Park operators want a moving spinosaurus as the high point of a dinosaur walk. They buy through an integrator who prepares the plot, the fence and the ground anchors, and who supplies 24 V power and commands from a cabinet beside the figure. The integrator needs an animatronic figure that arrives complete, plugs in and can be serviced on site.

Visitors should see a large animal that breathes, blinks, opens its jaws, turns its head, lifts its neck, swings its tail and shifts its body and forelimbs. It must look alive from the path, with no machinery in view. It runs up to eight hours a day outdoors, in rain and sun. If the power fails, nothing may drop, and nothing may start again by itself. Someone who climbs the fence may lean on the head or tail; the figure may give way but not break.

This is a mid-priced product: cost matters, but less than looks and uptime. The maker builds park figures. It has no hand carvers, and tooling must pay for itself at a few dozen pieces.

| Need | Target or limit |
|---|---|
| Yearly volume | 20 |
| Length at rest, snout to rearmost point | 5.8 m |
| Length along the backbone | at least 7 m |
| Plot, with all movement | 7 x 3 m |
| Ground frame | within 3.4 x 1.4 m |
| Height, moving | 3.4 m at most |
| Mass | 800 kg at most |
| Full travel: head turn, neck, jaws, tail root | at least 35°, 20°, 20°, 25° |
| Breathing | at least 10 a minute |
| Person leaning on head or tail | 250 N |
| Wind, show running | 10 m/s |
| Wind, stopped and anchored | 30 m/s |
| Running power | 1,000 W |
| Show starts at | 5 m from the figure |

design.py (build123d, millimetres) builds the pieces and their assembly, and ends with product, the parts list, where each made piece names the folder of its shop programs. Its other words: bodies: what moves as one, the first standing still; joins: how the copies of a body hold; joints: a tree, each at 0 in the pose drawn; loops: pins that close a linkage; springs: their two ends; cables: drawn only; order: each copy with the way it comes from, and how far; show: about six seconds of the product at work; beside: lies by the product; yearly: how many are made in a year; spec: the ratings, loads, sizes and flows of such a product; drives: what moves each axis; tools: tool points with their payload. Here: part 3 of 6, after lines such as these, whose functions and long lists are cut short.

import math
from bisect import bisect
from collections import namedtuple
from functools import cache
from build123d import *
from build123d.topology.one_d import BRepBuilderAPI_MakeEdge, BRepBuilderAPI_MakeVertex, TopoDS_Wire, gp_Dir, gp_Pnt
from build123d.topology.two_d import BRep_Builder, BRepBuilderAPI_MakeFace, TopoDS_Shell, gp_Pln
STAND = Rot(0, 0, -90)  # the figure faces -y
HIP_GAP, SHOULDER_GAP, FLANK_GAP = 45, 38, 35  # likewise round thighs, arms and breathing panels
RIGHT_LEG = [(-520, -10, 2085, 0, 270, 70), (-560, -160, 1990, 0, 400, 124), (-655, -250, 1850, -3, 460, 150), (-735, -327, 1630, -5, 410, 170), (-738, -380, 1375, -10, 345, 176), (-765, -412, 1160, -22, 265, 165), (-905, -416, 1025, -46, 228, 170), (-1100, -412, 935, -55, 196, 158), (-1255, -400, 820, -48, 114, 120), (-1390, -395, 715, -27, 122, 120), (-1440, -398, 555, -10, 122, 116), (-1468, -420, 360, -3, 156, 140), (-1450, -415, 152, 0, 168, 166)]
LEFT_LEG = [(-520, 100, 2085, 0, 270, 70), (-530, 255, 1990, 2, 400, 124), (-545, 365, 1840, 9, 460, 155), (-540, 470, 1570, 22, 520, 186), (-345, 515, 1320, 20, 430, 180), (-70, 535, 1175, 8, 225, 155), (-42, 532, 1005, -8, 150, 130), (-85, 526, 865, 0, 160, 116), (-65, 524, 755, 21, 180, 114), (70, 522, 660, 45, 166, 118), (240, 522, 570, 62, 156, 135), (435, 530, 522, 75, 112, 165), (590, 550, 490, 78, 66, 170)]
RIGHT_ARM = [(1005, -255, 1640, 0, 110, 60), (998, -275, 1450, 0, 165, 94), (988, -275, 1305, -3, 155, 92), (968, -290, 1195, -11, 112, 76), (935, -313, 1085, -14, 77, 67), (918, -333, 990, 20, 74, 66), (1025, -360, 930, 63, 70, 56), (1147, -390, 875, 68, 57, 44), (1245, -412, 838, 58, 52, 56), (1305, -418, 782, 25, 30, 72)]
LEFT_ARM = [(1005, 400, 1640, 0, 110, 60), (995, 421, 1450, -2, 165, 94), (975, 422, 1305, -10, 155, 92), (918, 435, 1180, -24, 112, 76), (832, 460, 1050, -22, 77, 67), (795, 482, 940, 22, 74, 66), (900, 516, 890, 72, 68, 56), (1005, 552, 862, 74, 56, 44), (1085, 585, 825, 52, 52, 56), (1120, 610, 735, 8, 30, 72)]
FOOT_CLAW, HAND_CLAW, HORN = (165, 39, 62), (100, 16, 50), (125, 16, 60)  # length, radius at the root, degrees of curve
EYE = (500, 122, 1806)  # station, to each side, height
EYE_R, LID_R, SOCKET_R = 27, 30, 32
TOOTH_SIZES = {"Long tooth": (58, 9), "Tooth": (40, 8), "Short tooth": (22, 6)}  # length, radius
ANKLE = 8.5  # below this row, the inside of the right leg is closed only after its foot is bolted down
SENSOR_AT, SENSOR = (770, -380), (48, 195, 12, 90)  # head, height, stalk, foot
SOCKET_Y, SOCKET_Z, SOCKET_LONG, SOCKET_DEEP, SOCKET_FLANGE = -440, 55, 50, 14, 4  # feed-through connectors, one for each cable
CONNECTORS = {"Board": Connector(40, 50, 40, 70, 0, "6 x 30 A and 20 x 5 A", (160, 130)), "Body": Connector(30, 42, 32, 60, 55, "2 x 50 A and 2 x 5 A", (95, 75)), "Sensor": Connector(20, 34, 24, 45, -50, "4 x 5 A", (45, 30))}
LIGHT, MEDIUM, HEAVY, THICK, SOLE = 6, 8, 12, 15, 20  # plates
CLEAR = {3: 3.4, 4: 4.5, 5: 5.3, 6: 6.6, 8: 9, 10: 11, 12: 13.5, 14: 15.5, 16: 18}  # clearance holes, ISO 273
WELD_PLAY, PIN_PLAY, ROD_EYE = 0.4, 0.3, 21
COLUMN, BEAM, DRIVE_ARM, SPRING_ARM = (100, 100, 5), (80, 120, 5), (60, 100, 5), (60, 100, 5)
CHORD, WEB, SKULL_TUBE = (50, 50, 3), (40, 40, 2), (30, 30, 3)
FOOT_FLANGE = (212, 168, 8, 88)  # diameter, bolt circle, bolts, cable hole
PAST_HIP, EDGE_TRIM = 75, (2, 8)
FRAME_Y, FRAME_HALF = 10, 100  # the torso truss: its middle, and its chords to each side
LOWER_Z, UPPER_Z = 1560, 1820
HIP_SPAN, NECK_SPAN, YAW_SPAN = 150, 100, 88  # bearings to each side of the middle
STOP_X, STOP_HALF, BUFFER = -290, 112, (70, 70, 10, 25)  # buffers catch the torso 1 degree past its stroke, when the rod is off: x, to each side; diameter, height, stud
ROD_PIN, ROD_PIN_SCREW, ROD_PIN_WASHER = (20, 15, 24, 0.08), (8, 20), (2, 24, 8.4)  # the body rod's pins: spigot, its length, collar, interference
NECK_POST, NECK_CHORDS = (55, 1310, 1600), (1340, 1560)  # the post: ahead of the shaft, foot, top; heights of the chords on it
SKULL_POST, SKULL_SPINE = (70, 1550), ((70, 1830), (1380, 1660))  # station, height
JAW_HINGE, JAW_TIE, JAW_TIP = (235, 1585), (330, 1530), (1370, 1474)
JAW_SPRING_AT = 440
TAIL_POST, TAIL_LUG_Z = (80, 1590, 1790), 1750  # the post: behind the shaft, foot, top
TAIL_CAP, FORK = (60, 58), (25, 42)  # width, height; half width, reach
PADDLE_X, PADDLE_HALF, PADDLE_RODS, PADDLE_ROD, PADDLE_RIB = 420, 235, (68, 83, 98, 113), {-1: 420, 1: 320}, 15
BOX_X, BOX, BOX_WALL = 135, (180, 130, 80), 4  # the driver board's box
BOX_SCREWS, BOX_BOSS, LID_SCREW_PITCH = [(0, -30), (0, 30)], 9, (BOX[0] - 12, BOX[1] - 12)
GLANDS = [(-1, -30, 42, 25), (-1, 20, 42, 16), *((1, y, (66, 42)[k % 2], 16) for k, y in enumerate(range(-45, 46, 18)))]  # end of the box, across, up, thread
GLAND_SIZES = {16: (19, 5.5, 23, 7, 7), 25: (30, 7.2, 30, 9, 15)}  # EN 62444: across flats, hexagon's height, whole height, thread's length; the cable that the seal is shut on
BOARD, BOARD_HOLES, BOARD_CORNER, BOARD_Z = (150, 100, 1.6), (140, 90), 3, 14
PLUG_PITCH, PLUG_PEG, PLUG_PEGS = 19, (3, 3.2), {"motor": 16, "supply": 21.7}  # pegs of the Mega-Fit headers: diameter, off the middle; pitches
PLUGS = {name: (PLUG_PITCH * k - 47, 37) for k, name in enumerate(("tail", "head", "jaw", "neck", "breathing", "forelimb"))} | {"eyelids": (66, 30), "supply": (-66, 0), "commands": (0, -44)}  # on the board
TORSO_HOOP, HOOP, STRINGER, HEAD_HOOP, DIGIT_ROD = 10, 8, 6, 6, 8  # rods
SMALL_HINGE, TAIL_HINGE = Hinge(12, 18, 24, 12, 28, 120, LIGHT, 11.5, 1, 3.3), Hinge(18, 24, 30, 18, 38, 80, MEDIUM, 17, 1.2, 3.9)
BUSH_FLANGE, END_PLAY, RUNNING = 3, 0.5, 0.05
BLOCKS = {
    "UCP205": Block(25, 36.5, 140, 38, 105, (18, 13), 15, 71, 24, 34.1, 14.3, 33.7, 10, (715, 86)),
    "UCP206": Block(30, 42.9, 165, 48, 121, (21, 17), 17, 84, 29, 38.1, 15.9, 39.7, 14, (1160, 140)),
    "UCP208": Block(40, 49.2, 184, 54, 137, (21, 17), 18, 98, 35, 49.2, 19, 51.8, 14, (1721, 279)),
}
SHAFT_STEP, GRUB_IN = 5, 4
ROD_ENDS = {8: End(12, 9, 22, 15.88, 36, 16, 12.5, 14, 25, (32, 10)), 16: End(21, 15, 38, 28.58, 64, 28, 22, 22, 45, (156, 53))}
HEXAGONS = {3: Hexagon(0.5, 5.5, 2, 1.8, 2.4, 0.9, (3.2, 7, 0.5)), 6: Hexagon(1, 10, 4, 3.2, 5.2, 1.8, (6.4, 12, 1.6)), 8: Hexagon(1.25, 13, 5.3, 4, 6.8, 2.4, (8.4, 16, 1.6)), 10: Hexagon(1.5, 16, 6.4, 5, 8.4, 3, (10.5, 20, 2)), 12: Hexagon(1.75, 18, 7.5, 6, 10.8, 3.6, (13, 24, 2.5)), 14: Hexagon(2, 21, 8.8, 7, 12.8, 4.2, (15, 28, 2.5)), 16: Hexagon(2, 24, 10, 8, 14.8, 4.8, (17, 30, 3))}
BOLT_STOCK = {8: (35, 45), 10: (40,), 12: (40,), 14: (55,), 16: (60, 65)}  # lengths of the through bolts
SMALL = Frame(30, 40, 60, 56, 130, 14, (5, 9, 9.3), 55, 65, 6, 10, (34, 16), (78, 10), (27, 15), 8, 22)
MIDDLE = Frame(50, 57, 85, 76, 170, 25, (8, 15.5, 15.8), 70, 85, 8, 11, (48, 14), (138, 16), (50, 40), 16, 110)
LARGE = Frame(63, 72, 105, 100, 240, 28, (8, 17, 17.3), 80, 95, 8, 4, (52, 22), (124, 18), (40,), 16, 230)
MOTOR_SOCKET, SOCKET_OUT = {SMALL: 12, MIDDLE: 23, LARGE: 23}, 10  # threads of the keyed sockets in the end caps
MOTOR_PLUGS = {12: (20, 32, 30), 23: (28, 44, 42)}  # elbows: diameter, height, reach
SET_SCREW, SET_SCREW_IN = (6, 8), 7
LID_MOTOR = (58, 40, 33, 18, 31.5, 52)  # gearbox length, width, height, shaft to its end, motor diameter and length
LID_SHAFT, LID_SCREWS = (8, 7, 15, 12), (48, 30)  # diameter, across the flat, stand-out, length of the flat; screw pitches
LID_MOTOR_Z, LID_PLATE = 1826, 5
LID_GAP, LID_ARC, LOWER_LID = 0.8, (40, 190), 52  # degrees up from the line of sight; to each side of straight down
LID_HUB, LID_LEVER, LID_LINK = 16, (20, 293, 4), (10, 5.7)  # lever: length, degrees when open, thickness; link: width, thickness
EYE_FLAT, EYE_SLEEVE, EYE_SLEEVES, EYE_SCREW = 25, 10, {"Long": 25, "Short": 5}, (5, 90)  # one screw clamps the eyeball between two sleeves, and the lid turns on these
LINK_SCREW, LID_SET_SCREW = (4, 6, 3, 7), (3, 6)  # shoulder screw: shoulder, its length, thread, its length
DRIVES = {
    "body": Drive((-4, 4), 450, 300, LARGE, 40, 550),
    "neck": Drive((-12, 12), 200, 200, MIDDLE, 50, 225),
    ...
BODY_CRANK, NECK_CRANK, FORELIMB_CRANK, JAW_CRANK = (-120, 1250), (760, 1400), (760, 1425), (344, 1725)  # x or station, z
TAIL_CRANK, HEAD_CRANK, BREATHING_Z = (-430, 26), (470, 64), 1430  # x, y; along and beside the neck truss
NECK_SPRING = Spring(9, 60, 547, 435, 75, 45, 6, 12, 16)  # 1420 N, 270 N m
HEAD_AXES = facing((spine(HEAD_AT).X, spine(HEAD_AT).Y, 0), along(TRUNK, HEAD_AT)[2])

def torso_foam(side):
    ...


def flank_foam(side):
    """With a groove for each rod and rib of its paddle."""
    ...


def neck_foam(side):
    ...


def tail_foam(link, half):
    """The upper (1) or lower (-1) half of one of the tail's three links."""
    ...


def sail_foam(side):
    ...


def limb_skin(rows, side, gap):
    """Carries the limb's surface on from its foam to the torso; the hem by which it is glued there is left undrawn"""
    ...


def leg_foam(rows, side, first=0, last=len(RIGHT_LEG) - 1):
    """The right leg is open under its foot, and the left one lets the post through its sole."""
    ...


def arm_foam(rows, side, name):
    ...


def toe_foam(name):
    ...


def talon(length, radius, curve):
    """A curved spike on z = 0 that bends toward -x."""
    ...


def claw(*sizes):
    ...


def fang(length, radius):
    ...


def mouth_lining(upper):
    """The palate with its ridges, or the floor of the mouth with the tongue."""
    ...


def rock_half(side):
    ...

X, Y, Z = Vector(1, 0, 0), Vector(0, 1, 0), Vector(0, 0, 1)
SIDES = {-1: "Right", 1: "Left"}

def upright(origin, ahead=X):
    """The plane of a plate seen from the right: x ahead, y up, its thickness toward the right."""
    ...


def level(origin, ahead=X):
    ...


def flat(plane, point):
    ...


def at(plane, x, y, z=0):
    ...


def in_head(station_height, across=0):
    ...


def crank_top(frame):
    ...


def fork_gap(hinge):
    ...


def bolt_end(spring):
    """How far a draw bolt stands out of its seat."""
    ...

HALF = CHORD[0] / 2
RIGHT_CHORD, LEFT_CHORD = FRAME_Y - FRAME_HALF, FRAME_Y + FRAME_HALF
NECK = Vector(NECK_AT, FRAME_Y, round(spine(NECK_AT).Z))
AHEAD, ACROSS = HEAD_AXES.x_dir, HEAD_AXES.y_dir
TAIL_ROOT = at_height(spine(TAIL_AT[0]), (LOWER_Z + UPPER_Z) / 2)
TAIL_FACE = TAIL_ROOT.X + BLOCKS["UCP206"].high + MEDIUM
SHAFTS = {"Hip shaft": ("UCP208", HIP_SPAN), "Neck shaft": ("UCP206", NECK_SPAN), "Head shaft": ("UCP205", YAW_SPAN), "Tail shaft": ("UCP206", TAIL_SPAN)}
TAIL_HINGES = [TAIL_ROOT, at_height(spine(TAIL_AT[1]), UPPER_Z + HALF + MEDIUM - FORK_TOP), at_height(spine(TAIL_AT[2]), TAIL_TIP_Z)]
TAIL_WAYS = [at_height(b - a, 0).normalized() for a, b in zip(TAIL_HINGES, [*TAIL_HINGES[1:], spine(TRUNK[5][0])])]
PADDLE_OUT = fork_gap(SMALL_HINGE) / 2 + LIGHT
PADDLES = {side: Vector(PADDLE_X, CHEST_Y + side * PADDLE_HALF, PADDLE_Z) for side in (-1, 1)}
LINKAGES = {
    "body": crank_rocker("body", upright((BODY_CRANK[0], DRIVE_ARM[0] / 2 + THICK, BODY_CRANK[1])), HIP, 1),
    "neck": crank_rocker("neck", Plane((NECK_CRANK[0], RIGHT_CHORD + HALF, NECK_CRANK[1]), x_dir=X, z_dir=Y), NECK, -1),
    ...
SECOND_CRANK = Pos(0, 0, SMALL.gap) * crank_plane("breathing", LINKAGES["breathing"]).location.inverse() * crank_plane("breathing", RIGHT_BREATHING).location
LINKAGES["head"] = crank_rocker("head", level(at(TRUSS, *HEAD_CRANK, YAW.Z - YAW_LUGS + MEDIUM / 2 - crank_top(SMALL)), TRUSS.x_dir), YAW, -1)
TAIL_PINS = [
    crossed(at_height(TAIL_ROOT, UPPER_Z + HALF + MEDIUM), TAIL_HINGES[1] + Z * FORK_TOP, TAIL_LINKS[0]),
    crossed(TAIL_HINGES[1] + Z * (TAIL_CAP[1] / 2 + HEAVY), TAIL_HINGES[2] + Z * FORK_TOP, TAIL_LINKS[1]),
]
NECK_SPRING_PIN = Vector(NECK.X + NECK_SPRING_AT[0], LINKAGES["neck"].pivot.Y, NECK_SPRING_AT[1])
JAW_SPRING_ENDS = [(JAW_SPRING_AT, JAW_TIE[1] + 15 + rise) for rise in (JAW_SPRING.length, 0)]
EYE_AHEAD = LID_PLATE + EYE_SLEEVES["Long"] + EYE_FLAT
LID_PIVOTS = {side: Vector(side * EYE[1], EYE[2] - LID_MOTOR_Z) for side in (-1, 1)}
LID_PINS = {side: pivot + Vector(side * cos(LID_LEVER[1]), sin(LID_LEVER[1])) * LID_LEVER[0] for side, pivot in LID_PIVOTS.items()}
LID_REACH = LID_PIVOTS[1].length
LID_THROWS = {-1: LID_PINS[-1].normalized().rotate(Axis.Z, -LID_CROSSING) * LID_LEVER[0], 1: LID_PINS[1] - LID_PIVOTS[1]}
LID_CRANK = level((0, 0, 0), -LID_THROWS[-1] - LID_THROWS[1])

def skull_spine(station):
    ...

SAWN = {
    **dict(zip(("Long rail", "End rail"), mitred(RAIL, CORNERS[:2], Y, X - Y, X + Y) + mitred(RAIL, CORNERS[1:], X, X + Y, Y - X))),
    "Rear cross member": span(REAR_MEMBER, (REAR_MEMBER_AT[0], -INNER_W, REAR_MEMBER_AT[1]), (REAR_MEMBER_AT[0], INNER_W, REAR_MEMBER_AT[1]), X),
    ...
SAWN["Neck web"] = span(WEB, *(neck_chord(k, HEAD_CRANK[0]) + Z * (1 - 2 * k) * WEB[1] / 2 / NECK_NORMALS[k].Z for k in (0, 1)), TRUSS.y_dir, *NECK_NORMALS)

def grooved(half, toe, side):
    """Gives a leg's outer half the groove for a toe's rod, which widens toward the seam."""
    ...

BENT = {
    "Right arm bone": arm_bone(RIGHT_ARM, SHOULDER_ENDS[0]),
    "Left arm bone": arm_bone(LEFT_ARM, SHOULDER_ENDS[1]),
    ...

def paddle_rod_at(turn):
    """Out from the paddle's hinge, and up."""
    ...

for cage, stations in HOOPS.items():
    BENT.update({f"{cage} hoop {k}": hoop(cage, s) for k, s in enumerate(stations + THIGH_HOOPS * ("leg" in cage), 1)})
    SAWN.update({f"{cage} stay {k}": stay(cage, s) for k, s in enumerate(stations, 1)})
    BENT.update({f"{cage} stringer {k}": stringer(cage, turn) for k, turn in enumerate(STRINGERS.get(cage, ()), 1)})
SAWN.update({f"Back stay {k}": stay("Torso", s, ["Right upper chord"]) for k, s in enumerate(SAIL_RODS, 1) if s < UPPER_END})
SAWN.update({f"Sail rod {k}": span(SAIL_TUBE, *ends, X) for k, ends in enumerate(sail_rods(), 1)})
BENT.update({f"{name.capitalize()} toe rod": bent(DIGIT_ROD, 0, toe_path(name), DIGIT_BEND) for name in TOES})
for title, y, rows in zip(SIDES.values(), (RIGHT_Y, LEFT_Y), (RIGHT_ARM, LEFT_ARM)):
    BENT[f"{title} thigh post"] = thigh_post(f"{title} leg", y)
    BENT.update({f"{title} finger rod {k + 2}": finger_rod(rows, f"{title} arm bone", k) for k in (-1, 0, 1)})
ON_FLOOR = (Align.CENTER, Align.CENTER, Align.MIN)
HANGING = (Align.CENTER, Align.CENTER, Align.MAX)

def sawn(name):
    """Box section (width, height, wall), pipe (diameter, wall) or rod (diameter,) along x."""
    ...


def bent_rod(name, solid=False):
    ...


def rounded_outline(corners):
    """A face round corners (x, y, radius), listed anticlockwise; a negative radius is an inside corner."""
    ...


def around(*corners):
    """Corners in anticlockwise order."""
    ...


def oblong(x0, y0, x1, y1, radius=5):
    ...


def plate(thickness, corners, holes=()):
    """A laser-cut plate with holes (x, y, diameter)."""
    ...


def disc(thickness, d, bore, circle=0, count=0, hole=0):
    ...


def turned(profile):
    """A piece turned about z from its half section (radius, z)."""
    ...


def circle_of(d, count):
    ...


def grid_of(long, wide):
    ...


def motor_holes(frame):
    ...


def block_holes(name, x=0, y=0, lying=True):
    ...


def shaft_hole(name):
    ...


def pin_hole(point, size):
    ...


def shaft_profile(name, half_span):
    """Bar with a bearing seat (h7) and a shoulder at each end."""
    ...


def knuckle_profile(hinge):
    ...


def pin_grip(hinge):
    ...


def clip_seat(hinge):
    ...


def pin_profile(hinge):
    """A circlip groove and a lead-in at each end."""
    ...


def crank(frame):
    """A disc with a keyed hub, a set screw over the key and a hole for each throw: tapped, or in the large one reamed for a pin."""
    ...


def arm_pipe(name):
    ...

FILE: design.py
def make_box_plate():
    return plate(LIGHT, oblong(-25, -FRAME_HALF + 10, 25, FRAME_HALF - 10), [(x, y, CLEAR[4]) for x, y in BOX_SCREWS])


def make_neck_bulkhead():
    out, top, gap = NECK_SPAN + 25, LOWER_Z + HALF - NECK.Z, NECK_SPAN - 25
    corners = [(-out, -80, 5), (-gap, -80, 5), (20 - gap, 45, -15), (gap - 20, 45, -15), (gap, -80, 5), (out, -80, 5), (out, top, 5), (-out, top, 5)]
    return plate(THICK, corners, [hole for side in (-1, 1) for hole in block_holes("UCP206", side * NECK_SPAN, lying=False)])


def make_tail_pad():
    return plate(MEDIUM, oblong(-88, -HALF - 5, 138, HALF), block_holes("UCP206"))


def make_tail_anchor():
    x, y = flat(level((TAIL_FACE, RIGHT_CHORD, 0)), TAIL_PINS[0][0])
    return plate(MEDIUM, around((x, y, ROD_EYE), (5, 15, 5), (70, 15, 5), (70, -20, 5)), [pin_hole((x, y), MIDDLE.pin)])


def make_shoulder_pad():
    return plate(MEDIUM, oblong(-66, -32, 66, 32), block_holes("UCP205"))


def make_shoulder_lever():
    lever = DRIVES["forelimb"].lever
    return plate(LIGHT, [(0, 0, 25), (lever, 0, 13)], [(0, 0, BLOCKS["UCP205"].bore + WELD_PLAY), pin_hole((lever, 0), 8)])


def make_neck_lever():
    pin, eye = (flat(upright(NECK), point) for point in (LINKAGES["neck"].lever_pin, NECK_SPRING_PIN))
    front = NECK_POST[0] + 5
    return plate(MEDIUM, [(*pin, ROD_EYE), (front, -110, 5), (front, 130, 5), (*eye, 17), (0, 0, 33), (-65, -100, -30)], [shaft_hole("UCP206"), pin_hole(pin, MIDDLE.pin), pin_hole(eye, NECK_SPRING.bolt)])


def make_neck_lug():
    front = NECK_POST[0] + 5
    return plate(LIGHT, [(0, 0, 32), (front, -90, 5), (front, 90, 5)], [shaft_hole("UCP206")])

def make_yaw_plate():
    side = [(68, -YAW_SPAN - 22, 5), (68, -YAW_SPAN + 15, 5), (41, -YAW_SPAN + 35, -15), (41, YAW_SPAN - 35, -15), (68, YAW_SPAN - 15, 5), (68, YAW_SPAN + 22, 5)]
    return plate(LIGHT, side + [(-x, -y, r) for x, y, r in side], block_holes("UCP205", y=-YAW_SPAN) + block_holes("UCP205", y=YAW_SPAN))


def make_head_motor_plate():
    return plate(MEDIUM, oblong(-42, WEB[0] / 2 - HEAD_CRANK[1], 42, 42), motor_holes(SMALL))


def post_lug(thickness, block, reach, half, pin=None, size=0):
    """From a shaft to the post of its link, x toward the post; with a pin it is the link's lever."""
    corners = [(0, 0, BLOCKS[block].bore / 2 + 13), (reach - 2, -half, 2), (reach - 2, half, 2)]
    if pin:
        return plate(thickness, around(*corners, (*pin, 1.5 * size)), [shaft_hole(block), pin_hole(pin, size)])
    return plate(thickness, corners, [shaft_hole(block)])


def make_head_lug():
    return post_lug(MEDIUM, "UCP205", SKULL_POST[0] - SKULL_TUBE[0] / 2, 18)


def make_head_lever():
    return post_lug(MEDIUM, "UCP205", SKULL_POST[0] - SKULL_TUBE[0] / 2, 18, flat(HEAD_AXES, LINKAGES["head"].lever_pin), 8)


def make_tail_lug():
    return post_lug(MEDIUM, "UCP206", TAIL_POST[0] - HALF, 28)


def make_tail_lever():
    return post_lug(HEAVY, "UCP206", TAIL_POST[0] - HALF, 28, flat(level(TAIL_ROOT, TAIL_WAYS[0]), LINKAGES["tail"].lever_pin), MIDDLE.pin)


def make_jaw_motor_plate():
    x, y = (a - b for a, b in zip(JAW_HINGE, JAW_CRANK))
    top = lambda ahead: (ahead, skull_spine(JAW_CRANK[0] + ahead) - JAW_CRANK[1] + 3, 5)
    return plate(LIGHT, [(x, y, 25), (35, -35, 8), top(38), top(x - 20)], [*motor_holes(SMALL), (x, y, SMALL_HINGE.knuckle + WELD_PLAY)])


def make_skull_cheek():
    top = skull_spine(JAW_HINGE[0]) - JAW_HINGE[1]
    return plate(LIGHT, [(0, 0, 25), (20, top, 5), (-20, top, 5)], [(0, 0, SMALL_HINGE.knuckle + WELD_PLAY)])


def lid_screws():
    return [(LID_MOTOR[0] / 2 - LID_MOTOR[3] + x, y) for x, y in grid_of(*LID_SCREWS)]


def make_eyelid_motor_plate():
    """Straddles the skull's spine, and carries both eyes as well as their motor."""
    notch, half = skull_spine(EYE[0] - EYE_AHEAD) + SKULL_TUBE[1] / 2 + WELD_PLAY / 2 - LID_MOTOR_Z, (SKULL_TUBE[0] + WELD_PLAY) / 2
    left = [(half - 2, notch - 2, -2), (half + 5, notch - 20, 5), (LID_PIVOTS[1].X, LID_PIVOTS[1].Y, 9), (*lid_screws()[-1], 8)]
    holes = [(0, 0, LID_SHAFT[0] + 2), *((x, y, CLEAR[4]) for x, y in lid_screws()), *((pivot.X, pivot.Y, EYE_SCREW[0]) for pivot in LID_PIVOTS.values())]
    return plate(LID_PLATE, left + [(-x, y, radius) for x, y, radius in left[::-1]], holes)


def make_eyelid_crank():
    """A pin for each lid, and a set screw on the shaft's flat."""
    pins = [flat(LID_CRANK, throw) for throw in LID_THROWS.values()]
    with BuildPart() as lever:
        add(plate(LIGHT, around((0, 0, LID_SHAFT[0] / 2 + LID_SET_SCREW[1]), *((*pin, 6) for pin in pins)), [(0, 0, LID_SHAFT[0]), *((*pin, LINK_SCREW[2]) for pin in pins)]))
        with Locations(Location((0, 0, LIGHT / 2), (0, 90, 0))):
            Cylinder(LID_SET_SCREW[0] / 2, LID_LEVER[0], align=ON_FLOOR, mode=Mode.SUBTRACT)
    return lever.part


def make_jaw_spring_lug():
    top = lambda ahead: (ahead, skull_spine(JAW_SPRING_AT + ahead) - JAW_SPRING_ENDS[0][1] - SKULL_TUBE[1] / 2 - 2.2, 2)
    return plate(LIGHT, [(0, 0, 12), top(14), top(-14)], [pin_hole((0, 0), 8)])


def make_jaw_ear():
    x, y = (a - b for a, b in zip(JAW_TIE, JAW_HINGE))
    return plate(LIGHT, [(0, 0, 18), (x, y, 26)], [pin_hole((0, 0), SMALL_HINGE.pin)])


def make_jaw_lever():
    """Stands on the jaw tie and reaches over it to the closing spring."""
    axes = upright(in_head(JAW_TIE) + Z * SKULL_TUBE[1] / 2, AHEAD)
    pin, eye = flat(axes, LINKAGES["jaw"].lever_pin), flat(axes, in_head(JAW_SPRING_ENDS[1]))
    return plate(LIGHT, [(-16, 2, 2), (25, -10, -10), (*eye, 12), (60, 45, -20), (*pin, 13)], [pin_hole(pin, 8), pin_hole(eye, 8)])


def make_tail_cap():
    return plate(HEAVY, oblong(-TAIL_CAP[0] / 2, -TAIL_CAP[1] / 2, TAIL_CAP[0] / 2, TAIL_CAP[1] / 2, 3))


def make_fork_back():
    return plate(HEAVY, oblong(-FORK[0], -fork_gap(TAIL_HINGE) / 2, FORK[0], fork_gap(TAIL_HINGE) / 2, 2))


def fork_cheek(link=0):
    """With a link's number it carries the pin of that link's crossed rod."""
    corners, holes = [(0, 0, 22), (FORK[1] + 3, 2 - FORK[0], 2), (FORK[1] + 3, FORK[0] - 2, 2)], [pin_hole((0, 0), TAIL_HINGE.pin)]
    if link:
        pin = flat(level(TAIL_HINGES[link], TAIL_WAYS[link]), TAIL_PINS[link - 1][1])
        corners, holes = around(*corners, (*pin, ROD_EYE)), [*holes, pin_hole(pin, MIDDLE.pin)]
    return plate(MEDIUM, corners, holes)


def make_fork_cheek():
    return fork_cheek()


def make_tail_middle_lever():
    return fork_cheek(1)


def make_tail_tip_lever():
    return fork_cheek(2)


def make_tail_tip_anchor():
    """Lies on the root link's cap and reaches round the knuckle."""
    x, y = flat(level(TAIL_HINGES[1], TAIL_WAYS[0]), TAIL_PINS[1][0])
    edge = -TAIL_HINGE.knuckle / 2 - 1
    return plate(HEAVY, [(edge - 30, -25, 3), (edge - 3, -25, 3), (0, 0, edge), (x, y, ROD_EYE), (edge - 18, y, 15)], [pin_hole((x, y), MIDDLE.pin)])


def paddle_outline():
    """From the rod's pin round to the hinge and back: x outward from the hinge, y up."""
    rods = [paddle_rod_at(turn) for turn in PADDLE_RODS]
    pin = flat(Plane(PADDLES[1], x_dir=Y, z_dir=X), LINKAGES["breathing"].lever_pin)
    outside = [(x - PADDLE_RIB, y, PADDLE_RIB) for x, y in rods[::-1]]
    return [(*pin, 14), *outside, (0, 0, 18), (rods[0][0] - 60, rods[0][1] - 10, -25), (rods[2][0] - 60, rods[2][1] + 10, -25)]


def make_paddle_rib():
    corners = paddle_outline()
    return plate(LIGHT, corners, [pin_hole((0, 0), SMALL_HINGE.pin), pin_hole(corners[0][:2], 8), *((x, y, TORSO_HOOP + WELD_PLAY) for x, y in map(paddle_rod_at, PADDLE_RODS))])


# ---------------------------------------------------------------- eyes and board
def lune(first, last):
    """A slice of the lids' sphere about z, between two angles from x."""
    with BuildPart() as piece:
        with BuildSketch(Plane.XZ.rotated((0, 0, first))):
            Circle(LID_R)
            split(bisect_by=Plane.YZ)
        revolve(axis=Axis.Z, revolution_arc=last - first)
    return piece.part


def make_eye():
    """With its lower lid; z runs along the head, y up."""
    with BuildPart() as eye:
        Sphere(EYE_R)
        add(lune(-90 - LOWER_LID, -90 + LOWER_LID))
        Box(3 * LID_R, 3 * LID_R, 2 * EYE_FLAT, mode=Mode.INTERSECT)
        Hole(CLEAR[EYE_SCREW[0]] / 2)
    return eye.part


def eyelid(side):
    """A shell on two hubs, which comes down over the eyeball about an axis square to the line of sight; its lever hangs behind the eye."""
    pin, back = LID_PINS[side] - LID_PIVOTS[side], LID_SHAFT[2] + LINK_SCREW[1] - EYE_AHEAD
    with BuildPart() as lid:
        add(lune(*sorted(90 + side * (angle - 90) for angle in LID_ARC)))
        Sphere(EYE_R + LID_GAP, rotation=(0, 0, -90), mode=Mode.SUBTRACT)
        for start, end in ((back, -EYE_FLAT - PIN_PLAY), (EYE_FLAT + PIN_PLAY, LID_R)):
            with Locations((0, 0, start)):
                Cylinder(LID_HUB / 2, end - start, align=ON_FLOOR)
        extrude(Pos(0, 0, back) * rounded_outline([(0, 0, LID_HUB / 2), (pin.X, pin.Y, LID_LINK[0] / 2)]), amount=LID_LEVER[2], dir=Z)
        Hole((EYE_SLEEVE + PIN_PLAY) / 2)
        with Locations(pin + Z * back):
            Cylinder((LINK_SCREW[2] + 0.1) / 2, 2 * LID_LEVER[2], mode=Mode.SUBTRACT)
    return lid.part


def make_eyelid_link():
    return plate(LID_LINK[1], [(x, 0, LID_LINK[0] / 2) for x in (0, LID_REACH)], [pin_hole((x, 0), LINK_SCREW[0]) for x in (0, LID_REACH)])


def make_driver_board():
    pegs = [(PLUGS[name][0] + PLUG_PEG[1], PLUGS[name][1] + side * PLUG_PEGS.get(name, PLUG_PEGS["motor"]) / 2, PLUG_PEG[0]) for name in PLUGS if name in (*DRIVES, "supply") for side in SIDES]
    return plate(BOARD[2], oblong(-BOARD[0] / 2, -BOARD[1] / 2, BOARD[0] / 2, BOARD[1] / 2, BOARD_CORNER), [*((x, y, 3.2) for x, y in grid_of(*BOARD_HOLES)), *pegs])


# ---------------------------------------------------------------- bought pieces
def make_hex_bolt(d, length):
    with BuildPart() as bolt:
        with BuildSketch():
            RegularPolygon(HEXAGONS[d].flats / 2, 6, major_radius=False)
        extrude(amount=HEXAGONS[d].head)
        Cylinder(d / 2, length, align=HANGING)
        chamfer(bolt.edges().sort_by(Axis.Z)[0], 0.6)
    return bolt.part


def make_hex_nut(d, locking=False, thin=False):
    size = HEXAGONS[d]
    with BuildPart() as nut:
        with BuildSketch():
            RegularPolygon(size.flats / 2, 6, major_radius=False)
        extrude(amount=size.thin if thin else size.nut)
        if locking:
            Cylinder(0.45 * size.flats, size.nut + size.insert, align=ON_FLOOR)
        Hole(d / 2)
    return nut.part


def make_washer(d):
    bore, outside, thick = HEXAGONS[d].washer
    return disc(thick, outside, bore)


def make_cap_screw(d, length):
    with BuildPart() as screw:
        Cylinder((1.5 * d + 1) / 2, d, align=ON_FLOOR)
        Cylinder(d / 2, length, align=HANGING)
        with BuildSketch(Plane.XY.offset(d)):
            RegularPolygon(0.4 * d, 6, major_radius=False)
        extrude(amount=-0.55 * d, mode=Mode.SUBTRACT)
    return screw.part


def make_button_screw(d, length):
    with BuildPart() as screw:
        Cylinder(0.95 * d, 0.55 * d, align=ON_FLOOR)
        fillet(screw.edges().sort_by(Axis.Z)[-1], 0.45 * d)
        Cylinder(d / 2, length, align=HANGING)
        with BuildSketch(Plane.XY.offset(0.55 * d)):
            RegularPolygon(0.3 * d, 6, major_radius=False)
        extrude(amount=-0.35 * d, mode=Mode.SUBTRACT)
    return screw.part


def make_shoulder_screw():
    shoulder, long, thread, length = LINK_SCREW
    with BuildPart() as screw:
        add(turned([(0, -length), (thread / 2, -length), (thread / 2, 0), (shoulder / 2, 0), (shoulder / 2, long), (3.5, long), (3.5, long + 3), (0, long + 3)]))
        with BuildSketch(Plane.XY.offset(long + 3)):
            RegularPolygon(1, 6, major_radius=False)
        extrude(amount=-1.5, mode=Mode.SUBTRACT)
    return screw.part


def make_large_washer():
    return disc(*ROD_PIN_WASHER)


def make_eye_sleeve(kind):
    return disc(EYE_SLEEVES[kind], EYE_SLEEVE, CLEAR[EYE_SCREW[0]])


def make_buffer():
    d, high, stud, long = BUFFER
    return turned([(0, -long), (stud / 2, -long), (stud / 2, 0), (d / 2, 0), (d / 2, high), (0, high)])


def make_set_screw(d, length):
    with BuildPart() as screw:
        Cylinder(d / 2, length, align=HANGING)
        chamfer(screw.edges().sort_by(Axis.Z)[0], 0.6)
        with BuildSketch():
            RegularPolygon(d / 4, 6, major_radius=False)
        extrude(amount=-d / 2, mode=Mode.SUBTRACT)
    return screw.part


def make_block_housing(name):
    """With the insert's outer ring, which swivels 2 degrees to line up. The shaft lies along z, the foot toward -y."""
    block = BLOCKS[name]
    hub, sole = block.top - block.high, Plane((0, -block.high, 0), x_dir=X, z_dir=Y)
    with BuildPart() as housing:
        with BuildSketch(sole):
            RectangleRounded(block.long, block.wide, 0.3 * block.wide)
            with GridLocations(block.pitch, 0, 2, 1):
                SlotOverall(*block.slot, mode=Mode.SUBTRACT)
        extrude(amount=block.foot)
        with BuildSketch():
            Circle(hub)
            Rectangle(2 * hub, block.high - 1, align=(Align.CENTER, Align.MAX))
        extrude(amount=block.body / 2, both=True)
        with Locations(Rot(0, 0, 40) * Rot(-90, 0, 0)):  # grease nipple
            Cylinder(3, hub + 7, align=ON_FLOOR)
        Hole(block.rim / 2 + RUNNING)
    return housing.part


def grub_height(block):
    return block.ring - block.short - GRUB_IN


def make_block_ring(name):
    block = BLOCKS[name]
    with BuildPart() as ring:  # with one of its two set screws
        with BuildSketch(Plane.XY.offset(-block.short)):
            Circle(block.rim / 2)
            Circle(block.bore / 2, mode=Mode.SUBTRACT)
        extrude(amount=block.ring)
        with Locations(Location((0, 0, grub_height(block)), (-90, 0, 0))):
            Cylinder(SET_SCREW[0] / 2, block.rim, align=ON_FLOOR, mode=Mode.SUBTRACT)
    return ring.part


def make_rod_end(size):
    """The ball's bore along z, the shank along x."""
    end = ROD_ENDS[size]
    with BuildPart() as body:
        Cylinder(end.head / 2, end.eye)
        with BuildSketch(Plane.YZ.offset(end.reach)):
            Circle(end.neck / 2 - 0.1)
        extrude(amount=(end.ball + end.head) / 4 - end.reach)
        with BuildSketch(Plane.YZ.offset(end.reach)):
            RegularPolygon(end.flats / 2, 6, major_radius=False)
        extrude(amount=-size / 2)
        with BuildSketch(Plane.YZ.offset(end.reach)):
            Circle(size / 2)
        extrude(amount=-end.thread, mode=Mode.SUBTRACT)
        with Locations((0, 0, end.eye), (0, 0, -end.eye)):
            Cylinder(end.head / 2 + 1, end.eye, mode=Mode.SUBTRACT)
        Sphere(end.ball / 2 + 0.03, mode=Mode.SUBTRACT)
    return body.part


def make_rod_end_ball(size):
    end = ROD_ENDS[size]
    with BuildPart() as ball:
        Sphere(end.ball / 2)
        Box(end.head, end.head, end.wide, mode=Mode.INTERSECT)
        Hole(size / 2)
    return ball.part


def make_bush(hinge):
    bore, seat, flange = hinge.pin / 2, hinge.bore / 2 + 0.02, hinge.flange / 2
    return turned([(bore, BUSH_FLANGE - hinge.bush), (seat, BUSH_FLANGE - hinge.bush), (seat, 0), (flange, 0), (flange, BUSH_FLANGE), (bore, BUSH_FLANGE)])


def make_circlip(hinge):
    inner = hinge.groove / 2
    with BuildPart() as ring:
        with BuildSketch():
            with Locations((0, 0.12 * hinge.lug)):
                Circle(inner + hinge.lug / 2)
            with PolarLocations(inner + hinge.lug / 2 - 0.2, 2, -90 - 170 / inner, 340 / inner, endpoint=True):
                Circle(hinge.lug / 2 + 0.2)
                Circle(hinge.lug / 4, mode=Mode.SUBTRACT)
            Circle(inner, mode=Mode.SUBTRACT)
            Rectangle(hinge.lug, 2 * inner, align=(Align.CENTER, Align.MAX), mode=Mode.SUBTRACT)
        extrude(amount=hinge.clip)
    return ring.part


def motor_lead(frame):
    """The foot of the socket in the motor's end cap."""
    return -frame.half - frame.motor_length, frame.centres, -frame.deep / 2


def make_gear_motor(frame):
    """The mounting face on z = 0, the shaft toward +z, the motor toward -x."""
    worm = Plane((0, frame.centres, -frame.deep / 2), x_dir=Y, z_dir=-X)
    with BuildPart() as case:
        with BuildSketch():
            RectangleRounded(2 * frame.half, 2 * frame.half, frame.half / 3)
        extrude(amount=-frame.deep)
        Cylinder(frame.pilot / 2, 2.5, align=ON_FLOOR)
        with BuildSketch(worm):
            Circle(0.4 * frame.motor)
        extrude(amount=frame.half + 2, both=True)
        with BuildSketch(worm.offset(frame.half + 2)):
            RectangleRounded(frame.motor + 1, frame.motor + 1, frame.motor / 5)
        extrude(amount=10)
        with BuildSketch(worm.offset(frame.half + 2)):
            Circle(frame.motor / 2)
        extrude(amount=frame.motor_length - 2)
        chamfer(case.edges().sort_by(Axis.X)[0], 4)
        with BuildSketch(worm.offset(frame.half + frame.motor_length)):
            Circle(MOTOR_SOCKET[frame] / 2)
        extrude(amount=SOCKET_OUT)
        Hole(frame.shaft / 2 + RUNNING)
        with Locations(*circle_of(frame.circle, 4)):
            Cylinder(frame.screw / 2, 2 * frame.screw, align=HANGING, mode=Mode.SUBTRACT)
    return case.part


def make_motor_plug(thread):
    """The cable leaves along x."""
    d, high, reach = MOTOR_PLUGS[thread]
    with BuildPart() as plug:  # in one with its coupling nut, and without its contacts
        Cylinder(d / 2, high, align=ON_FLOOR)
        with BuildSketch(Plane.YZ):
            with Locations((0, high - d / 2)):
                Circle(0.4 * d)
        extrude(amount=reach)
        Cylinder(thread / 2, SOCKET_OUT + 1, align=ON_FLOOR, mode=Mode.SUBTRACT)
    return plug.part


def make_gear_motor_shaft(frame, both_ends=False):
    top = crank_top(frame)
    low = top - 2 * PADDLE_OUT if both_ends else -frame.deep
    with BuildPart() as shaft:  # in one with its key
        with Locations((0, 0, low + 1)):
            Cylinder(frame.shaft / 2, top - low - 2, align=ON_FLOOR)
        chamfer(shaft.edges().filter_by(GeomType.CIRCLE), 0.5)
        with Locations(Pos(0, 0, frame.gap), *[SECOND_CRANK] * both_ends):
            Box(frame.key[0], frame.key[1], top - frame.gap - 3, align=(Align.CENTER, Align.MIN, Align.MIN))
    return shaft.part


def make_eyelid_gear_motor():
    long, wide, high, end, motor, motor_length = LID_MOTOR
    with BuildPart() as case:
        with BuildSketch():
            with Locations((long / 2 - end, 0)):
                RectangleRounded(long, wide, 3)
        extrude(amount=-high)
        with BuildSketch(Plane((long - end, 0, -high / 2), z_dir=X)):
            Circle(motor / 2)
        extrude(amount=motor_length)
        Hole(LID_SHAFT[0] / 2 + RUNNING)
        with Locations(*lid_screws()):
            Cylinder(2, 7, align=HANGING, mode=Mode.SUBTRACT)
    return case.part


def make_eyelid_gear_motor_shaft():
    d, across, out, length = LID_SHAFT
    with BuildPart() as shaft:
        with Locations((0, 0, out)):
            Cylinder(d / 2, LID_MOTOR[2] + out - 1, align=HANGING)
        with Locations((across, 0, out - length / 2)):
            Box(d, d, length, mode=Mode.SUBTRACT)
    return shaft.part


def make_spring_sleeve(spring):
    """The bolt clamps it, and the spring's eye rocks on it."""
    return disc(spring.thick + 2 * END_PLAY, spring.sleeve, spring.bolt + 0.2)


def make_tension_spring(spring, draw_bolt):
    """Along z from an eye, whose hole runs along y, to a draw bolt or a second eye."""
    plug = 2 * spring.wire - 1
    with BuildPart() as coil:
        with Locations((0, 0, spring.eye + spring.coil / 2)):
            Cylinder(spring.outer / 2, spring.coil)
            Hole(spring.outer / 2 - spring.wire)
        with BuildSketch(Plane.XZ):
            with Locations((0, spring.eye + spring.wire), (0, spring.eye + spring.coil - spring.wire)):
                Rectangle(spring.outer - spring.wire, plug)
            for z, way in ((0, 1), (spring.length, -1))[: 1 if draw_bolt else 2]:
                with Locations((0, z + way * spring.eye / 2)):
                    SlotCenterToCenter(spring.eye, spring.sleeve + 2 * min(spring.thick, 10), rotation=90)
                with Locations((0, z)):
                    Circle(spring.sleeve / 2 + 0.1, mode=Mode.SUBTRACT)
        extrude(amount=spring.thick / 2, both=True)
        if draw_bolt:  # long enough to start its nut while the spring is slack
            with Locations((0, 0, spring.eye + spring.coil)):
                Cylinder(spring.outer / 2 - spring.wire - 1, plug, align=HANGING)
                Cylinder(spring.bolt / 2, spring.length + bolt_end(spring) - spring.eye - spring.coil, align=ON_FLOOR)
    return coil.part


def gland_plane(end, across, up):
    return Plane((end * BOX[0] / 2, across, up), x_dir=Z, z_dir=X * end)


def make_board_box():
    long, wide, high = BOX
    with BuildPart() as box:
        with BuildSketch():
            RectangleRounded(long, wide, 5)
        extrude(amount=high)
        with BuildSketch(Plane.XY.offset(BOX_WALL)):
            Rectangle(long - 2 * BOX_WALL, wide - 2 * BOX_WALL)
            with GridLocations(*LID_SCREW_PITCH, 2, 2):
                Circle(5, mode=Mode.SUBTRACT)
        extrude(amount=high, mode=Mode.SUBTRACT)
        with GridLocations(*BOARD_HOLES, 2, 2):
            Cylinder(3.5, BOARD_Z, align=ON_FLOOR)
        with Locations(*[(x, y, BOARD_Z) for x, y in grid_of(*BOARD_HOLES)]):
            Cylinder(1.5, 8, align=HANGING, mode=Mode.SUBTRACT)
        with Locations(*[(x, y, high) for x, y in grid_of(*LID_SCREW_PITCH)]):
            Cylinder(2, 10, align=HANGING, mode=Mode.SUBTRACT)
        with Locations(*BOX_SCREWS):
            Cylinder(5, BOX_BOSS, align=ON_FLOOR)
            Cylinder(2, BOX_BOSS - 1.5, align=ON_FLOOR, mode=Mode.SUBTRACT)
        for *place, thread in GLANDS:
            with Locations(gland_plane(*place)):
                Cylinder(thread / 2 + 3, GLAND_SIZES[thread][3], align=HANGING)
                Cylinder(thread / 2, GLAND_SIZES[thread][3], align=HANGING, mode=Mode.SUBTRACT)
    return box.part


def make_board_box_lid():
    return plate(BOX_WALL, oblong(-BOX[0] / 2, -BOX[1] / 2, BOX[0] / 2, BOX[1] / 2), [(x, y, CLEAR[4]) for x, y in grid_of(*LID_SCREW_PITCH)])


def make_gland(thread):
    flats, hexagon, high, long, bore = GLAND_SIZES[thread]
    with BuildPart() as body:  # with its dome nut and seal in one
        with BuildSketch():
            RegularPolygon(flats / 2, 6, major_radius=False)
        extrude(amount=hexagon)
        Cylinder(flats / 2 - 0.2, high, align=ON_FLOOR)
        Cylinder(thread / 2, long, align=HANGING)
        Hole(bore / 2)
    return body.part


def make_foot_grommet():
    return disc(SOLE + HEAVY, FOOT_FLANGE[3] - WELD_PLAY, FOOT_FLANGE[3] - 10)


def make_edge_trim():
    """Round the open top of the right thigh tube, where the cables come out."""
    wide, high, wall = COLUMN
    thick, deep = EDGE_TRIM
    with BuildPart() as trim:
        for out, height, mode in ((thick, deep + thick, Mode.ADD), (0, deep, Mode.SUBTRACT)):
            with BuildSketch(Plane.YZ.offset(-deep)):
                RectangleRounded(wide + 2 * out, high + 2 * out, 2 * wall + out)
                RectangleRounded(wide - 2 * (wall + out), high - 2 * (wall + out), wall - out, mode=Mode.SUBTRACT)
            extrude(amount=height, mode=mode)
    return trim.part


def make_connector(name):
    size = CONNECTORS[name]
    with BuildPart() as socket:  # a keyed socket on each side, without its contacts
        with BuildSketch():
            RectangleRounded(size.flange, size.flange, 4)
            with GridLocations(size.pitch, size.pitch, 2, 2):
                Circle(CLEAR[4] / 2, mode=Mode.SUBTRACT)
        extrude(amount=SOCKET_FLANGE)
        Cylinder(size.barrel / 2, SOCKET_LONG)
        with Locations(*[(0, 0, side * (SOCKET_LONG - SOCKET_DEEP) / 2) for side in SIDES]):
            Cylinder(size.barrel / 2 - 3, SOCKET_DEEP, mode=Mode.SUBTRACT)
            with Locations((0, size.barrel / 2 - 7)):
                Box(2, 2, SOCKET_DEEP)
    return socket.part


def make_cable_plug(name):
    size = CONNECTORS[name]
    nose, body, end = size.barrel / 2 - 3, size.barrel / 2 - 1, size.plug - SOCKET_DEEP
    with BuildPart() as plug:  # in one with its coupling ring and cable clamp
        add(turned([(0, 1 - SOCKET_DEEP), (nose, 1 - SOCKET_DEEP), (nose, 0), (body, 0), (body, end / 2), (0.7 * body, end), (0, end)]))
        with Locations((0, size.barrel / 2 - 7)):
            Box(2.4, 2.4, SOCKET_DEEP, align=HANGING, mode=Mode.SUBTRACT)
    return plug.part


def make_infrared_sensor():
    head, high, stalk, foot = SENSOR
    return turned([(0, 0), (foot / 2, 0), (foot / 2, 5), (stalk / 2, 8), (stalk / 2, high - 62), (head / 2 - 6, high - 55), (head / 2 - 6, high - 22), (head / 2 + 6, high - 20), (head / 2, high - 8), (6, high), (0, high)])


# ---------------------------------------------------------------- pieces of the families above
def make_long_rail():
    return sawn("Long rail")


def make_front_cross_member():
    return sawn("Front cross member")


def make_rear_cross_member():
    return sawn("Rear cross member")


def make_end_rail():
    return sawn("End rail")


def make_corner_brace():
    return sawn("Corner brace")


def make_castor_sleeve():
    return sawn("Castor sleeve")


def make_left_castor_socket():
    return sawn("Left castor socket")


def make_right_castor_socket():
    return sawn("Right castor socket")


def make_right_foot_tube():
    return sawn("Right foot tube")


def make_right_leg_hoop(k):
    return bent_rod(f"Right leg hoop {k}")


def make_right_shin_tube():
    return sawn("Right shin tube")


def make_right_thigh_tube():
    return sawn("Right thigh tube")


def make_right_leg_stay(k):
    return sawn(f"Right leg stay {k}")


def make_right_leg_stringer(k):
    return bent_rod(f"Right leg stringer {k}")


def make_left_post_tube():
    return sawn("Left post tube")


def make_left_foot_tube():
    return sawn("Left foot tube")


def make_left_leg_hoop(k):
    return bent_rod(f"Left leg hoop {k}")


def make_left_shin_tube():
    return sawn("Left shin tube")


def make_left_thigh_tube():
    return sawn("Left thigh tube")


def make_left_leg_stay(k):
    return sawn(f"Left leg stay {k}")


def make_left_leg_stringer(k):
    return bent_rod(f"Left leg stringer {k}")


def make_thigh_post(side):
    return bent_rod(f"{SIDES[side]} thigh post")


def make_toe_rod(name):
    return bent_rod(f"{name} toe rod")


def make_finger_rod(side, k):
    return bent_rod(f"{SIDES[side]} finger rod {k}")


def make_hip_beam():
    return sawn("Hip beam")


def make_body_drive_arm():
    return sawn("Body drive arm")


def make_spring_arm():
    return sawn("Spring arm")


def make_right_lower_chord():
    return sawn("Right lower chord")


def make_truss_tie():
    return sawn("Truss tie")


def make_left_lower_chord():
    return sawn("Left lower chord")


def make_truss_post():
    return sawn("Truss post")


def make_truss_diagonal():
    return sawn("Truss diagonal")


def make_truss_strut():
    return sawn("Truss strut")


def make_right_upper_chord():
    return sawn("Right upper chord")


def make_raker_post():
    return sawn("Raker post")


def make_raker():
    return sawn("Raker")


def make_shoulder_dropper():
    return sawn("Shoulder dropper")


def make_left_upper_chord():
    return sawn("Left upper chord")


def make_taper_chord():
    return sawn("Taper chord")


def make_spring_tie():
    return sawn("Spring tie")


def make_hip_shaft():
    return turned(shaft_profile(*SHAFTS["Hip shaft"]))


def make_paddle_gantry():
    return sawn("Paddle gantry")


def make_small_knuckle():
    return turned(knuckle_profile(SMALL_HINGE))


def make_torso_hoop(k):
    return bent_rod(f"Torso hoop {k}")


def make_torso_stay(k):
    return sawn(f"Torso stay {k}")


def make_torso_stringer(k):
    return bent_rod(f"Torso stringer {k}")


def make_back_stay(k):
    return sawn(f"Back stay {k}")


def make_sail_tie():
    return sawn("Sail tie")


def make_sail_rod(k):
    return sawn(f"Sail rod {k}")


def make_paddle_rod(side):
    return sawn(f"{SIDES[side]} paddle rod")


def make_neck_post():
    return sawn("Neck post")


def make_neck_shaft():
    return turned(shaft_profile(*SHAFTS["Neck shaft"]))


def make_lower_neck_chord():
    return sawn("Lower neck chord")


def make_upper_neck_chord():
    return sawn("Upper neck chord")


def make_neck_hoop(k):
    return bent_rod(f"Neck hoop {k}")


def make_neck_web():
    return sawn("Neck web")


def make_neck_stay(k):
    return sawn(f"Neck stay {k}")


def make_neck_stringer(k):
    return bent_rod(f"Neck stringer {k}")


def make_skull_post():
    return sawn("Skull post")


def make_head_shaft():
    return turned(shaft_profile(*SHAFTS["Head shaft"]))


def make_skull_spine():
    return sawn("Skull spine")


def make_skull_hoop(k):
    return bent_rod(f"Skull hoop {k}")


def make_skull_stay(k):
    return sawn(f"Skull stay {k}")


def make_jaw_tie():
    return sawn("Jaw tie")


def make_jaw_bow():
    return bent_rod("Jaw bow")


def make_jaw_hoop(k):
    return bent_rod(f"Jaw hoop {k}")


def make_jaw_stay(k):
    return sawn(f"Jaw stay {k}")


def make_tail_post():
    return sawn("Tail post")


def make_tail_shaft():
    return turned(shaft_profile(*SHAFTS["Tail shaft"]))


def make_tail_root_spine():
    return sawn("Tail root spine")


def make_tail_root_hoop(k):
    return bent_rod(f"Tail root hoop {k}")


def make_tail_middle_spine():
    return sawn("Tail middle spine")


def make_tail_middle_hoop(k):
    return bent_rod(f"Tail middle hoop {k}")


def make_tail_tip_spine():
    return bent_rod("Tail tip spine")


def make_tail_tip_hoop(k):
    return bent_rod(f"Tail tip hoop {k}")


def make_tail_knuckle():
    return turned(knuckle_profile(TAIL_HINGE))


def make_tail_root_stay(k):
    return sawn(f"Tail root stay {k}")


def make_tail_root_stringer(k):
    return bent_rod(f"Tail root stringer {k}")


def make_tail_middle_stay(k):
    return sawn(f"Tail middle stay {k}")


def make_tail_middle_stringer(k):
    return bent_rod(f"Tail middle stringer {k}")


def make_tail_tip_stay(k):
    return sawn(f"Tail tip stay {k}")


def make_small_hinge_pin():
    return turned(pin_profile(SMALL_HINGE))


def make_small_crank():
    return crank(SMALL)


def make_jaw_rod():
    return sawn("Jaw rod")


def make_head_rod():
    return sawn("Head rod")


def make_tail_hinge_pin():
    return turned(pin_profile(TAIL_HINGE))


def make_tail_tip_rod():
    return bent_rod("Tail tip rod")


def make_middle_crank():
    return crank(MIDDLE)


def make_neck_rod():
    return sawn("Neck rod")


def make_forelimb_rod():
    return sawn("Forelimb rod")


def make_breathing_rod():
    return sawn("Breathing rod")


def make_tail_rod():
    return sawn("Tail rod")


def make_tail_middle_rod():
    return sawn("Tail middle rod")


def make_large_crank():
    return crank(LARGE)


def make_body_rod():
    return sawn("Body rod")


def make_tongue():
    return mouth_lining(upper=False)


def make_short_tooth():
    return fang(*TOOTH_SIZES["Short tooth"])


def make_tooth():
    return fang(*TOOTH_SIZES["Tooth"])

def make_long_tooth():
    return fang(*TOOTH_SIZES["Long tooth"])


def make_right_eyelid():
    return eyelid(-1)


def make_horn():
    return talon(*HORN)


def make_left_eyelid():
    return eyelid(1)


def make_palate():
    return mouth_lining(upper=True)


def make_right_neck_foam():
    return neck_foam(-1)


def make_left_neck_foam():
    return neck_foam(1)


def make_throat_foam():
    return neck_foam(0)


def make_upper_tail_tip_foam():
    return tail_foam(2, 1)


def make_lower_tail_tip_foam():
    return tail_foam(2, -1)


def make_upper_tail_middle_foam():
    return tail_foam(1, 1)


def make_lower_tail_middle_foam():
    return tail_foam(1, -1)


def make_upper_tail_root_foam():
    return tail_foam(0, 1)


def make_lower_tail_root_foam():
    return tail_foam(0, -1)


def make_right_torso_foam():
    return torso_foam(-1)


def make_right_flank_foam():
    return flank_foam(-1)


def make_right_sail_foam():
    return sail_foam(-1)


def make_right_arm_bone():
    return arm_pipe("Right arm bone")


def make_right_arm_inner_foam():
    return arm_foam(RIGHT_ARM, 1, "Right arm bone")


def make_right_arm_outer_foam():
    return arm_foam(RIGHT_ARM, -1, "Right arm bone")


def make_small_claw():
    return claw(*HAND_CLAW)


def make_left_torso_foam():
    return torso_foam(1)


def make_left_flank_foam():
    return flank_foam(1)


def make_left_sail_foam():
    return sail_foam(1)


def make_left_arm_bone():
    return arm_pipe("Left arm bone")


def make_left_arm_inner_foam():
    return arm_foam(LEFT_ARM, -1, "Left arm bone")


def make_left_arm_outer_foam():
    return arm_foam(LEFT_ARM, 1, "Left arm bone")


def make_right_leg_inner_foam():
    return leg_foam(RIGHT_LEG, 1, last=ANKLE)


def make_right_ankle_foam():
    return leg_foam(RIGHT_LEG, 1, first=ANKLE)


def make_hip_skin(side):
    return limb_skin(LEFT_LEG if side > 0 else RIGHT_LEG, side, HIP_GAP)


def make_shoulder_skin(side):
    return limb_skin(LEFT_ARM if side > 0 else RIGHT_ARM, side, SHOULDER_GAP)


def make_left_leg_inner_foam():
    return leg_foam(LEFT_LEG, -1)


def make_right_half_of_rock():
    return rock_half(-1)


def make_left_half_of_rock():
    return rock_half(1)


def make_right_leg_outer_foam():
    return grooved(leg_foam(RIGHT_LEG, -1), "right middle", -1)


def make_right_inner_toe():
    return toe_foam("right inner")


def make_large_claw():
    return claw(*FOOT_CLAW)


def make_right_middle_toe():
    return toe_foam("right middle")


def make_right_outer_toe():
    return toe_foam("right outer")


def make_right_dew_toe():
    return toe_foam("right dew")


def make_left_leg_outer_foam():
    return grooved(leg_foam(LEFT_LEG, 1), "left outer", 1)


def make_left_inner_toe():
    return toe_foam("left inner")


def make_left_middle_toe():
    return toe_foam("left middle")


def make_left_outer_toe():
    return toe_foam("left outer")


def make_left_dew_toe():
    return toe_foam("left dew")


# ---------------------------------------------------------------- putting it together
PLACES, BODIES, JOINS, JOINTS, LOOPS, MOTORS, SPRINGS, GROUPS = {}, {"base": []}, [], [], [], [], [], []


def stood(vector):
    """From the figure's axes to the product's."""
    return [round(value, 4) for value in (STAND * Pos(Vector(vector))).position]


def pointing(origin, way):
    return Plane(origin, z_dir=way)


class Bench:
    """A sub-assembly. Its pieces go on in the order in which they are fitted here, and a weldment is painted after its last weld."""

    def __init__(self, name, body):
        self.name, self.body, self.steps = name, body, []

    def place(self, name, where, body=None, **joins):
        PLACES.setdefault(name, []).append(STAND * Location(where))
        copy = f"{name}-{len(PLACES[name])}"
        BODIES.setdefault(body or self.body, []).append(copy)
        JOINS.extend([copy, other, kind] for kind, others in joins.items() for other in others)
        return copy

    def step(self, copies, *moves):
        """The moves lead from their place outward."""
        self.steps.append({"put": copies, "path": [stood(move) for move in moves + DETOURS.get(copies[0], ())]} if self.steps else {"put": copies})
        return copies

    def fit(self, name, where, *moves, body=None, **joins):
        return self.step([self.place(name, where, body, **joins)], *moves)[0]

    def weld(self, name, where, way, *others):  # MIG fillet welds
        return self.fit(name, where, way * FAR, weld=others)

    def stock(self, name, way, *others, shift=Location()):
        return self.weld(name, shift * (SAWN | BENT)[name].place, way, *others)

    def take(self, other, *moves):
        GROUPS.append({"group": other.name, "steps": other.steps})
        self.step(["@" + other.name], *moves)


def hinge_joint(name, on, moves, point, axis, travel=None):
    JOINTS.append({"name": name, "type": "hinge", "on": on, "moves": moves, "at": stood(point), "axis": stood(axis)} | ({"range": list(travel)} if travel else {}))


def screws(bench, plane, points, d, length, kind="Screw"):
    """Into tapped holes. Like the set screws, they go in with medium-strength thread lock."""
    for point in points:
        bench.fit(f"{kind} M{d}x{length}", plane * Pos(*point), plane.z_dir * (length + NEAR))


def bolt_length(d, grip):
    """The shortest in stock that passes right through its lock nut."""
    return min(length for length in BOLT_STOCK[d] if length >= grip + HEXAGONS[d].nut + HEXAGONS[d].insert + 1)


def through_bolt(bench, plane, d, grip, washer=False, body=None):
    """Its head on the plane, a lock nut behind the grip."""
    length = bolt_length(d, grip + washer * HEXAGONS[d].washer[2])
    if washer:
        bench.fit(f"Washer M{d}", plane, plane.z_dir * length, body=body)
    bench.fit(f"Bolt M{d}x{length}", plane.offset(washer * HEXAGONS[d].washer[2]), plane.z_dir * (length + NEAR), body=body)
    bench.fit(f"Lock nut M{d}", plane.offset(-grip) * Rot(180, 0, 0), plane.z_dir * (grip - length - NEAR), body=body)


def hang(parent, child, name, middle, axis, half_span, foot, pad, *moves):
    """Slides two pillow blocks on a link's shaft, brings the link up and bolts the blocks to the link before."""
    block, planes = BLOCKS[name], [Plane(middle + axis * side * half_span, x_dir=(axis * side).cross(foot), z_dir=axis * side) for side in (-1, 1)]
    for plane in planes:
        child.step([child.place(f"{name} housing", plane, parent.body), child.place(f"{name} inner ring", plane)], plane.z_dir * FAR)
        child.fit("Set screw", plane * Location((0, block.bore / 2 + SET_SCREW[1], grub_height(block)), (-90, 0, 0)), plane.y_dir * NEAR)
    parent.take(child, *moves)
    for plane in planes:
        for x, *_ in block_holes(name):
            through_bolt(parent, Plane(at(plane, x, block.foot - block.high), x_dir=plane.x_dir, z_dir=plane.y_dir), block.bolt, block.foot + pad, washer=True)


def pin_on(parent, child, kind, hinge, knuckle, axes, *moves):
    """Presses two bushes into a knuckle, and pins a link's fork over it."""
    for turn in (0, 180):
        seat = Plane(axes * Rot(turn, 0, 0)).offset(hinge.length / 2)
        parent.fit(f"{kind} bush", seat, seat.z_dir * (hinge.bush + NEAR), press=[knuckle])
    parent.take(child, *moves)
    parent.fit(f"{kind} hinge pin", axes, axes.z_dir * (pin_grip(hinge) + 2 * NEAR), body=child.body)
    for turn in (0, 180):
        seat = Plane(axes * Rot(turn, 0, 0)).offset(clip_seat(hinge))
        parent.fit(f"{kind} circlip", seat, seat.z_dir * NEAR, body=child.body)


def eye_bolts(bench, put_eyes, way, size, eye, ends):
    """Each end is (body, point on a plate's face, thickness of the plate or 0 if it is tapped)."""
    thin = HEXAGONS[size].thin
    for body, point, *_ in ends:
        bench.fit(f"Thin nut M{size}", pointing(point, way), way * NEAR, body=body)
    put_eyes()
    for body, point, grip in ends:
        length = bolt_length(size, thin + eye + grip) if grip else ROD_ENDS[size].crank_bolt
        bench.fit(f"Bolt M{size}x{length}", pointing(point + way * (thin + eye), way), way * (length + NEAR), body=body)
        if grip:
            bench.fit(f"Lock nut M{size}", pointing(point - way * grip, -way), way * (thin + eye + grip - length - NEAR), body=body)


def eye_pins(bench, put_eyes, way, size, eye, ends):
    """For the body's rod: a plain pin is pressed into the crank and into the lug, and a screw and washer clamp the ball on it."""
    for (body, point, _), seat in zip(ends, ("Large crank-1", "Body rod lug-1")):
        bench.fit("Rod pin", pointing(point, way), way * (ROD_PIN[1] + NEAR), body=body, press=[seat])
    put_eyes()
    for body, point, _ in ends:
        face = pointing(point + way * (HEXAGONS[size].thin + eye), way)
        bench.fit("Large washer", face, way * NEAR, body=body)
        bench.fit("Screw M{}x{}".format(*ROD_PIN_SCREW), face.offset(ROD_PIN_WASHER[0]), way * (ROD_PIN_SCREW[1] + NEAR), body=body)
